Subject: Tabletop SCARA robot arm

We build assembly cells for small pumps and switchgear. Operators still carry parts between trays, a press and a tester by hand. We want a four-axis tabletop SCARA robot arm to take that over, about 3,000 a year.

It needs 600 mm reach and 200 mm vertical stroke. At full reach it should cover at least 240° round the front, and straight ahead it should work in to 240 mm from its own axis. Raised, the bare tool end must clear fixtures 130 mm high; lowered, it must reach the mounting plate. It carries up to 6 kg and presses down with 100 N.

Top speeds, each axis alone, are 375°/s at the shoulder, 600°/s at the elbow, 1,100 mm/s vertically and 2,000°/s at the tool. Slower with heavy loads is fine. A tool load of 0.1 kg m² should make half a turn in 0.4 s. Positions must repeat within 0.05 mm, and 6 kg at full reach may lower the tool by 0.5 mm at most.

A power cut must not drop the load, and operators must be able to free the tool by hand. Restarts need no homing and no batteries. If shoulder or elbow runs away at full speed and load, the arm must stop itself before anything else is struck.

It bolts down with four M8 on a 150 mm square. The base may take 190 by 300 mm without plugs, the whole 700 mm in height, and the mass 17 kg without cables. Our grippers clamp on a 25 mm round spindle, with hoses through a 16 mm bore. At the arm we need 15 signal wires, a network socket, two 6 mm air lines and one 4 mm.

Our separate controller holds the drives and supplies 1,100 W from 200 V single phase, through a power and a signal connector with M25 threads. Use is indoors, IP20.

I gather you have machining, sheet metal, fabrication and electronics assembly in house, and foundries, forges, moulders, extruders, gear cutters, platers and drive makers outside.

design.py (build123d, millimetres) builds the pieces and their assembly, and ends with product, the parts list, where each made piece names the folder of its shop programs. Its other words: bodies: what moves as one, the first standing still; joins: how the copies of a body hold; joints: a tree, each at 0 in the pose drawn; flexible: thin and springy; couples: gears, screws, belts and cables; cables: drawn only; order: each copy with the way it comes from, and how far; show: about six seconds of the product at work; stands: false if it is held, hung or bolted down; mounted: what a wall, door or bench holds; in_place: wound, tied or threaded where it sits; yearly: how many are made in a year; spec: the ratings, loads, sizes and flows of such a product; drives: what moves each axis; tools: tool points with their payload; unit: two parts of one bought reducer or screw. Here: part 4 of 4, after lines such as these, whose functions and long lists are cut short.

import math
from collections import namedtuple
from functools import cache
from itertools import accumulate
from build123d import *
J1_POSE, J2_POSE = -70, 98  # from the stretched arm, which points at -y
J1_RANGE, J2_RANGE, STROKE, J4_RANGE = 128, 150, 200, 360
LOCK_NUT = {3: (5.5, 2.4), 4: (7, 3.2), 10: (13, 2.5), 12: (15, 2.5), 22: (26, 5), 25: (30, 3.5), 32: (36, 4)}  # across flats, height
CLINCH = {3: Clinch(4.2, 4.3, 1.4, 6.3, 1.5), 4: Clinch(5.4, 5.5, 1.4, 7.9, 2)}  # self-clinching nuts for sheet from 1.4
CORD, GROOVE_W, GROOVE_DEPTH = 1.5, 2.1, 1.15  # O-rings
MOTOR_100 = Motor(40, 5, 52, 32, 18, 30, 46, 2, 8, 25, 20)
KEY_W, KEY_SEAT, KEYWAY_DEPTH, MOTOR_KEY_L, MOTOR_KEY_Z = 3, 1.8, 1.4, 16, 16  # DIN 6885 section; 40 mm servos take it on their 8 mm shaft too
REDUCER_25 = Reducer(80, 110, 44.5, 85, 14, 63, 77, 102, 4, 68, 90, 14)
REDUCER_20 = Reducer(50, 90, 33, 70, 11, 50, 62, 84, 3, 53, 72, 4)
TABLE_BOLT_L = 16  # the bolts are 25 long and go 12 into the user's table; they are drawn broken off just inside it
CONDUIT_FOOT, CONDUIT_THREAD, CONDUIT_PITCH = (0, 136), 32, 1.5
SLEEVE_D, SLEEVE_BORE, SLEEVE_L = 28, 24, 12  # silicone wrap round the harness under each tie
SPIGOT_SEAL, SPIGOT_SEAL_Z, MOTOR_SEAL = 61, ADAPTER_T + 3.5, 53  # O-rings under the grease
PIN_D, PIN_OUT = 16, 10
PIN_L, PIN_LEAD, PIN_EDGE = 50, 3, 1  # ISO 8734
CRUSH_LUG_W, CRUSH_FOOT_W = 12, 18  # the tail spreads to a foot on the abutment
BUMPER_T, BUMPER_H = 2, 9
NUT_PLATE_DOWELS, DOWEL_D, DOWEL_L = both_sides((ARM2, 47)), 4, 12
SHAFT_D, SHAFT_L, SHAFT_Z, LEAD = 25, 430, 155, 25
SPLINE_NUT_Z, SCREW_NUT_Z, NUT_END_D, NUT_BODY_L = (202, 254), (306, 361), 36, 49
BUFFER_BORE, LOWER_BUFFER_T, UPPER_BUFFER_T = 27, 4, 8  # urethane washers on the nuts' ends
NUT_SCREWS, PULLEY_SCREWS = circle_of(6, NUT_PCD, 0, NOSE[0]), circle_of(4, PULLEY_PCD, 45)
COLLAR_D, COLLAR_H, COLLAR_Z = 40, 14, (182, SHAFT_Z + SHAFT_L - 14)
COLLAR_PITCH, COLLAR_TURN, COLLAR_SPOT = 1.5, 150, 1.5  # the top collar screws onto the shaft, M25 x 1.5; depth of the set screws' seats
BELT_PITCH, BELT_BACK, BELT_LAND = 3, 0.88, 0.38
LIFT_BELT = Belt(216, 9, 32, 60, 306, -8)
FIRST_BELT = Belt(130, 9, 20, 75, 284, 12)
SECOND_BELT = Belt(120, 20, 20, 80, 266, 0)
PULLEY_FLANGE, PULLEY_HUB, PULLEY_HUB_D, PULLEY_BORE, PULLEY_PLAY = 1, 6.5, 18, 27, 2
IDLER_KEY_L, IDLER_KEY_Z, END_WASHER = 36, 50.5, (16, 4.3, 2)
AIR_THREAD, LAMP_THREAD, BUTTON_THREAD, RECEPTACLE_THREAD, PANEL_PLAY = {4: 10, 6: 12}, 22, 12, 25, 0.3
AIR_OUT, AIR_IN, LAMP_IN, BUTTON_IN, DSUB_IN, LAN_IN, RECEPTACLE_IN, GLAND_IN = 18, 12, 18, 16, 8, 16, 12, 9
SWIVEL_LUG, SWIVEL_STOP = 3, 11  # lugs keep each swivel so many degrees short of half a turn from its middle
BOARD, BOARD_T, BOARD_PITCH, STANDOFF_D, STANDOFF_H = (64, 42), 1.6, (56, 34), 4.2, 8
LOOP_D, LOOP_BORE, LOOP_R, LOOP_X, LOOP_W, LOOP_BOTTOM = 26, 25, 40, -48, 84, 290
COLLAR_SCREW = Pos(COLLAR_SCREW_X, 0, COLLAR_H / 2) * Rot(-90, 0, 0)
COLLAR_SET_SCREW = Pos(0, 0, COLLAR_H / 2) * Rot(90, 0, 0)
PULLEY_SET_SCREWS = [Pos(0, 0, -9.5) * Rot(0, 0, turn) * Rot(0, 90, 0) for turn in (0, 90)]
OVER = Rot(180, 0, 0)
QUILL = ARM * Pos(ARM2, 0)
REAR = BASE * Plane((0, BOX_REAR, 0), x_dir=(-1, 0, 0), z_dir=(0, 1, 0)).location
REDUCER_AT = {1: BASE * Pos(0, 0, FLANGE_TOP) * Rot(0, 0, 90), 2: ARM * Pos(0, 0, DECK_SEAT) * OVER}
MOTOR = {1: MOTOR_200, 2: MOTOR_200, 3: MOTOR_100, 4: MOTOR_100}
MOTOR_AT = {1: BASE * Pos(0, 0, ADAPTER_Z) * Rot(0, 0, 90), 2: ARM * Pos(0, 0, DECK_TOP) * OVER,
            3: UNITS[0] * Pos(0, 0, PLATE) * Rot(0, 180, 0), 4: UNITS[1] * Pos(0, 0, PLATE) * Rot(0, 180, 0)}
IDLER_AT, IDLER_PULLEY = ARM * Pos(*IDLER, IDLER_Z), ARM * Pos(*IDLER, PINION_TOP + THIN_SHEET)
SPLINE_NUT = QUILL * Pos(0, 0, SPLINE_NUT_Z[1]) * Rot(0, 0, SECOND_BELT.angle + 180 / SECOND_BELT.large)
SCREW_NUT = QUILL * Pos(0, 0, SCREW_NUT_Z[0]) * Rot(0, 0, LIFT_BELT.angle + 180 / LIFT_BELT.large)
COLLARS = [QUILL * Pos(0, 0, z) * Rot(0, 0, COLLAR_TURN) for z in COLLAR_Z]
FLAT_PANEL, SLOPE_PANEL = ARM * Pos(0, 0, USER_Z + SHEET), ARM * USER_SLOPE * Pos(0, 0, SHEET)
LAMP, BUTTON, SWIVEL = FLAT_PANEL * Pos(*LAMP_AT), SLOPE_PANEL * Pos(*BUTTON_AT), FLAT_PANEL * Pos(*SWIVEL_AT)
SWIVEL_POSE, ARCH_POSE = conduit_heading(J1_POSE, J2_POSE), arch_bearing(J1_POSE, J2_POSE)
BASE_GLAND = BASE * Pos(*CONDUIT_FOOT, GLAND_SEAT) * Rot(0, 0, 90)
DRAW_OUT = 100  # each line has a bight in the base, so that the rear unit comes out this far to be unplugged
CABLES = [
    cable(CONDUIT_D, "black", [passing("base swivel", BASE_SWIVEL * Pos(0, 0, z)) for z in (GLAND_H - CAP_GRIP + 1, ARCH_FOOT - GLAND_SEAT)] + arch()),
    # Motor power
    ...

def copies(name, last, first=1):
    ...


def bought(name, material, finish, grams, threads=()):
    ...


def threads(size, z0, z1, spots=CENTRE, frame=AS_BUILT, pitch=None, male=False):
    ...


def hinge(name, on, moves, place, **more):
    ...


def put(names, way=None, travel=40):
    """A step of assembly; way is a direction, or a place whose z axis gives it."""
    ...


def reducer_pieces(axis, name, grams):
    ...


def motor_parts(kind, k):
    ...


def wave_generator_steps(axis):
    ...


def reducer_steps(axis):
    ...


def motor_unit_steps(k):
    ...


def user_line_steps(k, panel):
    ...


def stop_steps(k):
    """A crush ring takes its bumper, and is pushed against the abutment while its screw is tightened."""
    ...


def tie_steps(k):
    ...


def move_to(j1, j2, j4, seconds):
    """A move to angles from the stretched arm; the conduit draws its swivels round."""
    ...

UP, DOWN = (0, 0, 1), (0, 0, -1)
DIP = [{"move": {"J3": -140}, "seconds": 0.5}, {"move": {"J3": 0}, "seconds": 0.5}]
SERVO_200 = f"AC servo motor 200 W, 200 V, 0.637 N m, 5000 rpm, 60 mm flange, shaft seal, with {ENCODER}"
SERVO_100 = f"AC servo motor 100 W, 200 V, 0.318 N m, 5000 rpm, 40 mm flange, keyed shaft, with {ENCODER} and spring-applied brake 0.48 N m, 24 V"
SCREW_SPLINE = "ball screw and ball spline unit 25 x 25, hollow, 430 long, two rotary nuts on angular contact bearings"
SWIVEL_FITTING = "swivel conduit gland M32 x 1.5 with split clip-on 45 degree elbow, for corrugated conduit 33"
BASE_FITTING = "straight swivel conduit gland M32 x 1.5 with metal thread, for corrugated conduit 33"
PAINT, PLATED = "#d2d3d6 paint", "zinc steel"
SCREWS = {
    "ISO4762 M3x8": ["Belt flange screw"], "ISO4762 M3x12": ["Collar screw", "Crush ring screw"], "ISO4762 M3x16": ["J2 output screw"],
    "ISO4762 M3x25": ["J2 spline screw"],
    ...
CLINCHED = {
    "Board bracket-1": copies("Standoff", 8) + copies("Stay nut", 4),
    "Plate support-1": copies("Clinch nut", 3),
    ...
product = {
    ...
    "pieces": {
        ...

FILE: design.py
        "Arm motor rotor": bought(SERVO_200, "steel", "bright steel", 260),
        "Shaft motor stator": bought(SERVO_100, "aluminium", "dark grey paint", 330),
        "Shaft motor encoder": bought(SERVO_100, "PBT-GF30", "black plastic", 35),
        "Shaft motor rotor": bought(SERVO_100, "steel", "bright steel", 105),
        "Power plug": bought("keyed latching motor plug with coding pins, 3 poles and earth, 250 V 7 A", "PA6", "white plastic", 2),
        "Motor socket": bought("keyed snap-in panel socket with coding pins, 3 poles and leading earth, 250 V 7 A", "PA6", "white plastic", 4),
        "Control plug": bought("keyed latching signal plug, 5 poles, 30 V 3 A", "PA6", "black plastic", 2),
        "Control socket": bought("keyed snap-in panel socket, 5 poles, 30 V 3 A", "PA6", "black plastic", 4),
        "User plug": bought("keyed latching signal plug, 16 poles in two rows, 30 V 1 A", "PA6", "black plastic", 2),
        "Encoder plug": bought("keyed latching signal plug, 6 poles, 30 V 1 A", "PA6", "black plastic", 1.5),
        **reducer_pieces(1, "strain wave reducer, hat unit 25, 80 to 1, 63 N m, with crossed roller bearing", (230, 320, 560, 205)),
        **reducer_pieces(2, "strain wave reducer, hat unit 20, 50 to 1, 25 N m, with crossed roller bearing", (135, 240, 320, 135)),
        "Spline shaft": bought(SCREW_SPLINE, "hardened shaft steel", "bright steel", 780, threads(SHAFT_D, SHAFT_L, SHAFT_L - COLLAR_H - 2, pitch=COLLAR_PITCH, male=True)),
        "Spline nut bearing": bought(SCREW_SPLINE, "bearing steel", "grey steel", 240),
        "Spline nut": bought(SCREW_SPLINE, "bearing steel", "grey steel", 360, threads(4, 0, 9, PULLEY_SCREWS)),
        "Ball nut bearing": bought(SCREW_SPLINE, "bearing steel", "grey steel", 240),
        "Ball nut": bought(SCREW_SPLINE, "bearing steel", "grey steel", 380, threads(4, 0, 9, PULLEY_SCREWS)),
        "Brake body": bought(SERVO_100, "mild steel S235", "dark grey paint", 180),
        "Brake hub": bought(SERVO_100, "steel", "blackened steel", 15),
        **{name: bought(f"timing pulley 3GT, {belt.small} teeth, {belt.width} mm belt, bore 8, keyway", "aluminium 6061", "aluminium", grams,
                        [thread for way, floor in zip(PULLEY_SET_SCREWS, (KEYWAY_DEPTH, 0)) for thread in threads(3, PULLEY_HUB_D / 2, MOTOR_100.shaft / 2 + floor, frame=way)])
           for name, belt, grams in (("J3 motor pulley", LIFT_BELT, 25), ("J4 motor pulley", FIRST_BELT, 10))},
        "Pinion pulley": bought("timing pulley 3GT, 20 teeth, 20 mm belt, one flange, bore 10, keyway", "steel", "blackened steel", 29),
        **{name: {**bought(f"timing belt 3GT, 3 mm pitch, {belt.width} wide, endless, {belt.teeth * BELT_PITCH} long, {belt.teeth} teeth", "rubber", "black rubber", grams), "flexible": True}
           for name, belt, grams in (("J3 belt", LIFT_BELT, 13), ("J4 first belt", FIRST_BELT, 8), ("J4 second belt", SECOND_BELT, 16))},
        "Adapter O-ring": {"bought": f"ORING {SPIGOT_SEAL}x{CORD}", "material": "rubber NBR"},
        "Motor O-ring": {"bought": f"ORING {MOTOR_SEAL}x{CORD}", "material": "rubber NBR"},
        "Bearing inner ring": {"bought": "BEARING 6000"},
        "Bearing outer ring": {"bought": "BEARING 6000"},
        "Circlip": {**bought("internal circlip DIN 472 26 x 1.2", "spring steel", "blackened steel", 1.6), "flexible": True},
        **{name: bought(f"parallel key DIN 6885 A {KEY_W} x {KEY_W} x {length}", "steel C45", "bright steel", grams)
           for name, length, grams in (("Parallel key", IDLER_KEY_L, 2.5), ("Motor key", MOTOR_KEY_L, 1.1))},
        "End washer": bought("shaft end washer 4.3 x 16 x 2, hardened", "steel", PLATED, 2.9),
        **{name: bought(f"urethane buffer washer {NUT_END_D} x {BUFFER_BORE} x {thick}, 90 Shore A, self-adhesive", "TPU", "grey plastic", grams)
           for name, thick, grams in (("Lower buffer", LOWER_BUFFER_T, 2.1), ("Upper buffer", UPPER_BUFFER_T, 4.3))},
        "Brass pad": bought("set screw pad 3 x 1", "brass", "brass", 0.06),
        "Bumper": bought(f"urethane bumper pad {CRUSH_LUG_W} x {BUMPER_H} x {BUMPER_T}, 90 Shore A, self-adhesive", "TPU", "black rubber", 0.26),
        "Stop pin": bought(f"hardened dowel pin {PIN_D} m6 x {PIN_L}, steel, ISO 8734", "hardened steel", "grey steel", 78),
        "Dowel": {"bought": f"ISO2338 {DOWEL_D}x{DOWEL_L}"},
        "Standoff": {"bought": f"STANDOFF M3x{STANDOFF_H}"},
        "Cover washer": {"bought": "ISO7089 M4"},
        "Slot washer": {"bought": "ISO7089 M4"},
        "Tension nut": {"bought": "ISO4032 M4"},
        "Table washer": {"bought": "ISO7089 M8"},
        "Table bolt": bought("socket head cap screw M8, 25 long, class 12.9, drawn broken off in the table", "steel", "grey steel", 15,
                             threads(8, 0, -TABLE_BOLT_L, male=True)),
        **{name: {"bought": size} for size, names in SCREWS.items() for name in names},
        "Large air union": bought("push-in bulkhead union for 6 mm tube, 10 bar", "brass", "grey steel", 18, threads(AIR_THREAD[6], 0, -AIR_IN, pitch=1, male=True)),
        "Large release ring": bought("push-in bulkhead union for 6 mm tube, 10 bar", "acetal (POM)", "#1c3fd0 plastic", 0.2),
        "Small air union": bought("push-in bulkhead union for 4 mm tube, 10 bar", "brass", "grey steel", 14, threads(AIR_THREAD[4], 0, -AIR_IN, pitch=1, male=True)),
        "Small release ring": bought("push-in bulkhead union for 4 mm tube, 10 bar", "acetal (POM)", "light grey plastic", 0.2),
        "User socket": bought("D-sub panel socket, 15 pins, 30 V 1 A, with a keyed latching header on its back", "steel", "nickel", 11),
        "Jack post": bought("D-sub jack post M3 x 6", "brass", "nickel", 0.9, threads(3, 0, -6, male=True)),
        "Network socket": bought("RJ45 panel socket, category 5e", "PBT-GF30", "dark grey plastic", 8),
        "Lamp body": bought("LED signal lamp 22 mm, amber dome, 24 V 20 mA", "PC", "white plastic", 14, threads(LAMP_THREAD, 0, -LAMP_IN, pitch=1, male=True)),
        "Lamp lens": bought("LED signal lamp 22 mm, amber dome, 24 V 20 mA", "PC", "#e8622a plastic", 4),
        "Brake release switch": bought("panel push button 12 mm, momentary, 24 V 3 A", "PA6", "black plastic", 5,
                                       threads(BUTTON_THREAD, 0, -BUTTON_IN, pitch=1, male=True)),
        "Brake release button": bought("panel push button 12 mm, momentary, 24 V 3 A", "PA6", "white plastic", 0.5),
        "Swivel gland": bought(SWIVEL_FITTING, "PA6", "black plastic", 15, threads(CONDUIT_THREAD, 0, -GLAND_IN, pitch=CONDUIT_PITCH, male=True)),
        "Swivel elbow": bought(SWIVEL_FITTING, "PA6", "black plastic", 42),
        "Base gland": bought(BASE_FITTING, "brass", "nickel", 82, threads(CONDUIT_THREAD, 0, -GLAND_IN, pitch=CONDUIT_PITCH, male=True)),
        "Base swivel cap": bought(BASE_FITTING, "PA6", "black plastic", 19),
        "Power connector": bought("keyed circular panel connector, 12 poles and earth, 250 V 10 A", "zinc", "nickel", 50,
                                  threads(RECEPTACLE_THREAD, 0, -RECEPTACLE_IN, pitch=1.5, male=True)),
        "Signal connector": bought("keyed circular panel connector, 19 poles, 60 V 3 A", "zinc", "nickel", 50,
                                   threads(RECEPTACLE_THREAD, 0, -RECEPTACLE_IN, pitch=1.5, male=True)),
        **{f"Lock nut M{size}": bought(f"hex lock nut M{size}x{pitch}", "brass", "nickel", grams, threads(size, 0, LOCK_NUT[size][1], pitch=pitch))
           for size, pitch, grams in ((10, 1, 1.4), (12, 1, 1.7), (22, 1, 8.6), (25, 1.5, 8.5), (32, 1.5, 11))},
        **{name: bought(f"self-clinching nut M{size}, hardened", "steel", PLATED, grams, threads(size, -CLINCH[size].shank, CLINCH[size].height))
           for name, size, grams in (("Clinch nut", 4, 0.7), ("Stay nut", 3, 0.4))},
        "Socket nut": {"bought": "ISO4032 M3"},
        "Earth washer": bought("serrated lock washer DIN 6798 A 4.3", "spring steel", PLATED, 0.1),
        "Earth terminal": bought("ring terminal M4, 0.5 to 1.5 mm2", "copper", "tin", 1.2),
        "Harness sleeve": bought(f"silicone wrapping tape, {SLEEVE_L} wide", "silicone", "light grey plastic", 2.3),
        "Loop sleeve": {**bought(f"PTFE spiral wrap, bore {LOOP_BORE}", "PTFE", "white plastic", 38), "flexible": True},
        "Loop clip": bought(f"snap-in conduit clip {LOOP_D}, for an M3 screw", "PA6", "black plastic", 2),
        "Cable tie": {**bought("cable tie 4.8 x 160", "PA6", "white plastic", 0.8), "flexible": True},
    },
    "bodies": {
        "base": ["Pedestal-1"],
        "J1 rotor": ["Arm motor rotor-1", "J1 wave generator-1", "Flat set screw-1", "Brass pad-1", "Pad set screw-1"],
        "first link": ["First link-1", "J1 flexspline-1", "J1 output O-ring-1", *copies("J1 output screw", 12), "Stop pin-1", *copies("Crush ring", 4, 3),
                       *copies("Crush ring screw", 4, 3), *copies("Bumper", 4, 3), "J2 flexspline-1", "J2 output O-ring-1", *copies("J2 output screw", 12)],
        "forearm": ["Forearm frame-1", "J2 circular spline-1", "J2 cross roller ring-1", *copies("J2 spline O-ring", 2), *copies("J2 spline screw", 16),
                    "Arm motor stator-2", "Arm motor encoder-2", *copies("Arm motor screw", 8, 5), *copies("Power plug", 4, 2), *copies("Encoder plug", 4, 2), "Stop pin-2",
                    "Spline nut bearing-1", "Ball nut bearing-1", *copies("Nut flange screw", 12), "Nut plate-1", *copies("Dowel", 2), *copies("Nut plate screw", 10),
                    *copies("Motor plate", 2), *copies("Motor plate screw", 6), *copies("Slot washer", 10), *copies("Tension screw", 2), *copies("Tension nut", 2),
                    *copies("Shaft motor stator", 2), *copies("Shaft motor encoder", 2), *copies("Shaft motor screw", 4),
                    *copies("Brake body", 2), "Tension cam-1", "Cam screw-1", *copies("Roof screw", 2),
                    "J3 belt-1", "J4 first belt-1", "J4 second belt-1", "Bearing holder-1", *copies("Holder screw", 4), *copies("Bearing outer ring", 2), "Outer spacer-1", "Circlip-1",
                    "Board bracket-1", *copies("Plate support", 2), *copies("Bracket screw", 8), "Brake board-1", "Gyro board-1", *copies("Standoff", 8),
                    *copies("Board screw", 8), "User plate-1", *copies("User plate screw", 4), *copies("Stay screw", 2), *copies("Large air union", 2),
                    *copies("Large release ring", 2), "Small air union-1", "Small release ring-1", *copies("Lock nut M12", 2), "Lock nut M12-5", "Lock nut M10-1",
                    "User socket-1", *copies("Jack post", 2), "Network socket-1", *copies("Socket screw", 2), "Lamp body-1", "Lamp lens-1", "Lock nut M22-1",
                    "Brake release switch-1", "Brake release button-1", "Swivel gland-1", "Lock nut M32-1", "Top cover-1", *copies("Top cover screw", 4),
                    "Bottom cover-1", *copies("Bottom cover screw", 4), "Earth terminal-3", "Earth washer-3", "Earth screw-3", *copies("Cover washer", 4),
                    *copies("Clinch nut", 5), *copies("Stay nut", 4), *copies("Socket nut", 4), "Harness sleeve-2", "Cable tie-2",
                    "User plug-1", "Loop sleeve-1", "Loop clip-1", "Loop clip screw-1"],
        "J2 rotor": ["Arm motor rotor-2", "J2 wave generator-1", "Flat set screw-2", "Brass pad-2", "Pad set screw-2"],
        "spline nut": ["Spline nut-1", "Spline nut pulley-1", *copies("Pulley screw", 4), "Spline nut belt flange-1", *copies("Belt flange screw", 4), "Lower buffer-1"],
        "shaft": ["Spline shaft-1", "Stop collar-1", "Top collar-1", *copies("Collar screw", 2), *copies("Collar set screw", 2)],
        "ball nut": ["Ball nut-1", "Ball nut pulley-1", "Ball nut belt flange-1", *copies("Pulley screw", 8, 5), "Upper buffer-1"],
        "J3 rotor": ["Shaft motor rotor-1", "J3 motor pulley-1", "Motor key-1", *copies("Pulley set screw", 2), "Brake hub-1"],
        "intermediate": ["Intermediate shaft-1", *copies("Bearing inner ring", 2), *copies("Bearing spacer", 2), "Parallel key-1", "Pinion pulley-1",
                         "Intermediate belt flange-1", "Intermediate pulley-1", "End washer-1", "End screw-1"],
        "J4 rotor": ["Shaft motor rotor-2", "J4 motor pulley-1", "Motor key-2", *copies("Pulley set screw", 4, 3), "Brake hub-2"],
        "swivel": ["Swivel elbow-1"],
        "base swivel": ["Base swivel cap-1"],
    },
    "joins": [
        *[[collar, "Spline shaft-1", "clamp"] for collar in ("Stop collar-1", "Top collar-1")],
        ["Lower buffer-1", "Spline nut-1", "glue"], ["Upper buffer-1", "Ball nut-1", "glue"],
        *[[f"Dowel-{k}", "Forearm frame-1", "press"] for k in (1, 2)],
        *[[f"Bearing inner ring-{k}", "Intermediate shaft-1", "press"] for k in (1, 2)],
        ["Stop pin-1", "First link-1", "press"], ["Stop pin-2", "Forearm frame-1", "press"],
        *[[f"Bumper-{k}", f"Crush ring-{k}", "glue"] for k in (1, 2, 3, 4)],
        # Standoffs and clinch nuts are pressed in until the sheet flows into their knurl and groove; their shanks are drawn plain
        *[[fastener, sheet, "press"] for sheet, fasteners in CLINCHED.items() for fastener in fasteners],
        *[[f"{plug} plug-{axis}", motor_parts(*motor)[n], "snap"] for n, plug in enumerate(("Power", "Encoder"))
          for axis, motor in enumerate((("Arm", 1), ("Arm", 2), ("Shaft", 1), ("Shaft", 2)), 1)],
        *[[f"Motor socket-{axis}", "Cable plate-1", "snap"] for axis in MOTOR], ["Control socket-1", "Cable plate-1", "snap"],
        *[[f"Power plug-{axis + 4}", f"Motor socket-{axis}", "snap"] for axis in MOTOR], ["Control plug-1", "Control socket-1", "snap"],
        *[[f"User plug-{k}", f"User socket-{k}", "snap"] for k in (1, 2)],
        ["Loop clip-1", "Loop sleeve-1", "clamp"],
        ["Cable tie-1", "Tie bracket-1", "tie"], ["Cable tie-2", "Plate support-1", "tie"],
        *[[f"Cable tie-{k}", f"Harness sleeve-{k}", "tie"] for k in (1, 2)],
    ],

    # J1 and J2 meet their bumpers 1 degree past the range, J3 its buffers 2 mm past it. With J1 and J2 both far round
    # to one side the forearm would meet the conduit; the controller keeps the tool out of that sector behind the pedestal.
    "joints": [
        hinge("J1", "base", "first link", REDUCER_AT[1], range=[-J1_RANGE - J1_POSE, J1_RANGE - J1_POSE]),
        hinge("J2", "first link", "forearm", REDUCER_AT[2], range=[-J2_RANGE - J2_POSE, J2_RANGE - J2_POSE]),
        hinge("J4", "forearm", "spline nut", SPLINE_NUT, range=[-J4_RANGE, J4_RANGE]),
        {**hinge("J3", "spline nut", "shaft", SPLINE_NUT, range=[-STROKE, 0]), "type": "slide"},
        hinge("J1 rotor", "base", "J1 rotor", MOTOR_AT[1]),
        hinge("J2 rotor", "forearm", "J2 rotor", MOTOR_AT[2]),
        hinge("ball nut", "forearm", "ball nut", SCREW_NUT),
        hinge("J3 rotor", "forearm", "J3 rotor", MOTOR_AT[3]),
        hinge("intermediate", "forearm", "intermediate", IDLER_AT),
        hinge("J4 rotor", "forearm", "J4 rotor", MOTOR_AT[4]),
        hinge("conduit swivel", "forearm", "swivel", SWIVEL, range=[SWIVEL_STOP - SWIVEL_POSE, 360 - SWIVEL_STOP - SWIVEL_POSE]),
        hinge("base swivel", "base", "base swivel", BASE_GLAND, range=[SWIVEL_STOP - 180 - ARCH_POSE, 180 - SWIVEL_STOP - ARCH_POSE]),
    ],
    "couples": [
        {"follows": "J1 rotor", "drive": "J1", "ratio": -REDUCER_25.ratio, "between": ["J1 wave generator-1", "J1 flexspline-1"], "unit": True},
        {"follows": "J2 rotor", "drive": "J2", "ratio": REDUCER_20.ratio, "between": ["J2 wave generator-1", "J2 flexspline-1"], "unit": True},
        # The ball nut also turns degree for degree with J4, which keeps the shaft level; a couple has one driver
        {"follows": "ball nut", "drive": "J3", "ratio": -360 / LEAD, "between": ["Ball nut-1", "Spline shaft-1"], "unit": True},
        {"follows": "J3 rotor", "drive": "ball nut", "ratio": LIFT_BELT.large / LIFT_BELT.small, "between": ["J3 motor pulley-1", "Ball nut pulley-1"], "belt": "J3 belt-1"},
        {"follows": "intermediate", "drive": "J4", "ratio": SECOND_BELT.large / SECOND_BELT.small, "between": ["Pinion pulley-1", "Spline nut pulley-1"], "belt": "J4 second belt-1"},
        {"follows": "J4 rotor", "drive": "intermediate", "ratio": FIRST_BELT.large / FIRST_BELT.small, "between": ["J4 motor pulley-1", "Intermediate pulley-1"], "belt": "J4 first belt-1"},
    ],
    # The controller limits the current of J1 and J2 to what their reducers bear.
    "drives": [
        {"joint": "J1", "by": ["Arm motor stator-1", "Arm motor rotor-1"], "rated": 40, "peak": 120, "speed": 375, "brake": False},
        {"joint": "J2", "by": ["Arm motor stator-2", "Arm motor rotor-2"], "rated": 25, "peak": 56, "speed": 600, "brake": False},
        {"joint": "J3", "by": ["Shaft motor stator-1", "Shaft motor rotor-1"], "rated": 135, "peak": 400, "speed": 1100, "brake": True, "with": "J4"},
        {"joint": "J4", "by": ["Shaft motor stator-2", "Shaft motor rotor-2"], "rated": 4.4, "peak": 13, "speed": 2000, "brake": True},
    ],
    "tools": [{"on": "Spline shaft-1", "at": list((QUILL * Pos(0, 0, SHAFT_Z)).position), "payload_kg": 6}],
    # Rails, all from the separate controller (single phase 200 to 240 V, 1.1 kVA), which holds the four servo drivers and the
    # two-channel emergency stop; a stop cuts the motors' power, shorts their windings to brake them, and sets J3's and J4's brakes.
    # Contacts that are closed when they have no current short J3's and J4's windings whenever their drives are off.
    #   200 V three-phase from drivers 1 to 4, power connector: J1, J2 1.6 A (4.8 peak), J3, J4 1.1 A (3.3 peak); a 4 x 0.5 mm2 lead each,
    #   plugged into its socket on the cable plate, which is coded to its axis and wired to three of the connector's twelve poles.
    #   5 V 0.5 A, signal connector to the encoder board: four absolute encoders and the gyro board; a lead with an RS-485 pair each.
    #   24 V 0.6 A, signal connector to the brake board by the control socket and lead: J3 and J4 brakes 0.25 A each, lamp 20 mA, release button.
    #   Earth: one 1.5 mm2 lead from the power connector's earth contact to the cable plate, one from there through the conduit to the
    #   forearm, and each motor's earth core from its socket to the cable plate. Every one has a ring terminal and a screw of its own.
    #   Paint is masked where plates and castings are screwed together.
    #   User lines from the connector plate to the user plate: 15 wires plugged in at both ends, a network lead, two 6 mm and one 4 mm air tube.
    "cables": CABLES,
    # The harness comes made up and tested in its conduit, with a plug or ring terminal on each end of every lead; they pass the glands'
    # bores one after the other. Its forearm end is drawn through the swivel gland, sleeved, tied and plugged in as the user plate
    # goes on; its base end stays free until the top cover has come down over it. The lines have no steps here
    "order": [
        put("Pedestal-1"),
        {"group": "J1 motor", "steps": [put("Motor adapter-1"), put("Adapter O-ring-1", UP), put("Motor O-ring-1", DOWN),
                                        put(motor_parts("Arm", 1), DOWN), put(copies("Arm motor screw", 4), DOWN, 110),
                                        *wave_generator_steps(1), put(["Power plug-1", "Encoder plug-1"], DOWN, 70)]},
        {"group": "J1 unit", "steps": [*reducer_steps(1), put("Shoulder flange-1", DOWN), put(copies("J1 spline screw", 16), DOWN),
                                       put("@J1 motor", DOWN, 50), put(copies("Adapter screw", 4), DOWN, 120)]},
        put("@J1 unit", UP, 130), put(copies("Flange screw", 6), UP, 70),
        *stop_steps(1), *stop_steps(2), put(["Base gland-1", "Base swivel cap-1"], UP),
        {"group": "J2 reducer", "steps": reducer_steps(2)},
        {"group": "link", "steps": [put("First link-1"), put("Stop pin-1", DOWN, 60), *stop_steps(3), *stop_steps(4),
                                    put("J2 output O-ring-1", UP), put("@J2 reducer", UP), put(copies("J2 output screw", 12), DOWN, 70)]},
        put("J1 output O-ring-1", UP), put("@link", UP, 60), put(copies("J1 output screw", 12), UP),
        {"group": "spindle", "steps": [put("Intermediate shaft-1"), put(["Bearing inner ring-1", "Bearing outer ring-1"], UP, 70), put("Bearing spacer-1", UP, 70),
                                       put("Outer spacer-1", UP, 70), put(["Bearing inner ring-2", "Bearing outer ring-2"], UP, 70)]},
        {"group": "idler", "steps": [put("Bearing holder-1"), put("@spindle", UP), put("Circlip-1", UP, 50), put("Bearing spacer-2", UP, 50),
                                     put("Parallel key-1", IDLER_AT * Rot(0, 90, 0)), put("Pinion pulley-1", UP)]},
        {"group": "roll pulley", "steps": [put("Spline nut pulley-1"), put("Spline nut belt flange-1", DOWN), put(copies("Belt flange screw", 4), UP)]},
        {"group": "frame", "steps": [put("Forearm frame-1"), put(copies("Dowel", 2), UP), put("Stop pin-2", DOWN, 60),
                                     put(["Spline nut bearing-1", "Spline nut-1"], DOWN), put(copies("Nut flange screw", 6), DOWN, 60),
                                     put("@idler", DOWN, 70), put(copies("Slot washer", 10, 7), DOWN), put(copies("Holder screw", 4), DOWN),
                                     put("@roll pulley", UP, 90), put(copies("Pulley screw", 4), UP, 90), put("J4 second belt-1", UP, 80),
                                     put("Tension cam-1", DOWN), put("Cam screw-1", DOWN), put("Lower buffer-1", DOWN),
                                     put("Intermediate belt flange-1", UP, 60), put("Intermediate pulley-1", UP, 60),
                                     put("End washer-1", UP, 50), put("End screw-1", UP, 50)]},
        put("@frame", UP, 70), put(copies("J2 spline screw", 16), UP, 90),
        {"group": "J2 motor", "steps": [put(motor_parts("Arm", 2)), *wave_generator_steps(2)]},
        put("@J2 motor", UP, 90), put(copies("Arm motor screw", 8, 5), UP, 110), put("Loop clip-1", UP, 110), put("Loop clip screw-1", UP, 110),
        # Each belt is laid in before its motor. The motor's overhung pulley is lowered into the slack loop, then jacked back.
        {"group": "J4 unit", "steps": motor_unit_steps(2)},
        put("J4 first belt-1", UP, 60), put("@J4 unit", UP, 90), put(copies("Slot washer", 6, 4), UP, 120), put(copies("Motor plate screw", 6, 4), UP, 120),
        {"group": "quill", "steps": [put(["Spline shaft-1", "Ball nut-1", "Ball nut bearing-1"]), put("Nut plate-1", DOWN, 200), put(copies("Nut flange screw", 12, 7), UP),
                                     put("Ball nut pulley-1", DOWN, 180), put("Ball nut belt flange-1", DOWN, 180), put(copies("Pulley screw", 8, 5), DOWN),
                                     put("Upper buffer-1", UP, 240), put("Top collar-1", UP),
                                     put("Collar set screw-2", COLLARS[1] * COLLAR_SET_SCREW), put("Collar screw-2", COLLARS[1] * COLLAR_SCREW)]},
        # Pilots and dowels set the two nuts in line; the shaft is run through its stroke before the plate's screws are tightened.
        put("J3 belt-1", UP, 130), put("@quill", UP, 200), put(copies("Nut plate screw", 10), UP),
        {"group": "J3 unit", "steps": motor_unit_steps(1)},
        put("@J3 unit", UP, 120), put(copies("Slot washer", 3), UP, 120), put(copies("Motor plate screw", 3), UP, 120),
        put("Stop collar-1", DOWN, 50), put("Collar set screw-1", COLLARS[0] * COLLAR_SET_SCREW), put("Collar screw-1", COLLARS[0] * COLLAR_SCREW),
        {"group": "boards", "steps": [put("Board bracket-1"), put(copies("Standoff", 8), DOWN), put(copies("Stay nut", 4), SLOPE_PANEL * OVER),
                                      put(["Brake board-1", "Gyro board-1"], UP), put(copies("Board screw", 8), UP)]},
        *[{"group": f"support {k}", "steps": [put(f"Plate support-{k}"), put(CLINCHED[f"Plate support-{k}"], DOWN)]} for k in (1, 2)],
        put("@boards", UP, 100), put("@support 1", UP, 100), put("@support 2", UP, 100), put(copies("Bracket screw", 8), UP),
        put("Earth terminal-3", UP), put("Earth washer-3", UP), put("Earth screw-3", UP), put(copies("Power plug", 4, 2) + copies("Encoder plug", 4, 2), UP, 20),
        {"put": ["Loop sleeve-1"], "in_place": "wound"}, *tie_steps(2),
        {"group": "user plate", "steps": [put("User plate-1"), put("Swivel gland-1", UP), put("Lock nut M32-1", DOWN),
                                          put(["Lamp body-1", "Lamp lens-1"], UP), put("Lock nut M22-1", DOWN),
                                          put(["Brake release switch-1", "Brake release button-1"], SLOPE_PANEL), put("Lock nut M12-5", SLOPE_PANEL * OVER),
                                          *user_line_steps(1, SLOPE_PANEL), put("User plug-1", SLOPE_PANEL * OVER)]},
        put("@user plate", UP, 60), put(copies("User plate screw", 4), UP, 12), put(copies("Stay screw", 2), SLOPE_PANEL),
        # The cover's window comes down over the conduit, which stands free and upright; then the elbow's halves are clipped on.
        put("Top cover-1", UP, 350), put(copies("Cover washer", 4), UP, 130), put(copies("Top cover screw", 4), UP, 130),
        put(copies("Roof screw", 2), SLOPE_PANEL), put("Swivel elbow-1", UP),
        # The base end goes down through its gland and is tied through the open rear; it is connected with the rear unit drawn out.
        put("Tie bracket-1", REAR), put(copies("Tie bracket screw", 2), REAR), *tie_steps(1),
        {"group": "shelf", "steps": [put("Cable plate-1"), put(copies("Standoff", 12, 9), DOWN), put(copies("Clinch nut", 7, 6), DOWN),
                                     put(copies("Clinch nut", 13, 8), REAR * OVER), put("Encoder board-1", UP, 130), put(copies("Board screw", 12, 9), UP),
                                     put([*copies("Motor socket", 4), "Control socket-1"], REAR * OVER),
                                     *[put(copies(f"Earth {part}", 2), UP) for part in ("terminal", "washer", "screw")],
                                     *[put(copies(f"Earth {part}", 7, 4), REAR) for part in ("terminal", "washer", "screw")]]},
        {"group": "sub plate", "steps": [put("Sub plate-1"), put("Power connector-1", REAR), put("Lock nut M25-1", REAR * OVER),
                                         put("Signal connector-1", REAR), put("Lock nut M25-2", REAR * OVER)]},
        {"group": "rear", "steps": [put("Connector plate-1"), put(CLINCHED["Connector plate-1"], REAR * OVER), *user_line_steps(2, REAR),
                                    put("@shelf", REAR * OVER), put(copies("Rear screw", 6, 5), REAR),
                                    put("@sub plate", REAR), put(copies("Rear screw", 10, 7), REAR),
                                    put([*copies("Power plug", 8, 5), "Control plug-1", "User plug-2"], REAR * OVER)]},
        put("@rear", REAR, DRAW_OUT), put(copies("Rear screw", 4), REAR),
        put("Base cover-1", DOWN), put(copies("Base cover screw", 4), DOWN),
        put("Bottom cover-1", DOWN, 100), put(copies("Bottom cover screw", 4), DOWN),
        put(copies("Table washer", 4), UP), put(copies("Table bolt", 4), UP),
    ],
    "show": [move_to(-60, 20, 90, 1), *DIP, move_to(65, -45, -270, 1.6), *DIP, move_to(J1_POSE, J2_POSE, 0, 1.4)],
    "stands": False,
    "mounted": ["Pedestal-1", *copies("Table bolt", 4)],
    "spec": {"grams": 17000, "volts": 200, "watts": 1100, "ip": 20, "mates": [["Pedestal-1", "holes 150"]],
             "loads": [{"on": "Spline shaft-1", "newtons": 100, "way": [0, 0, 1], "at": list((QUILL * Pos(0, 0, SHAFT_Z)).position)}]},
}
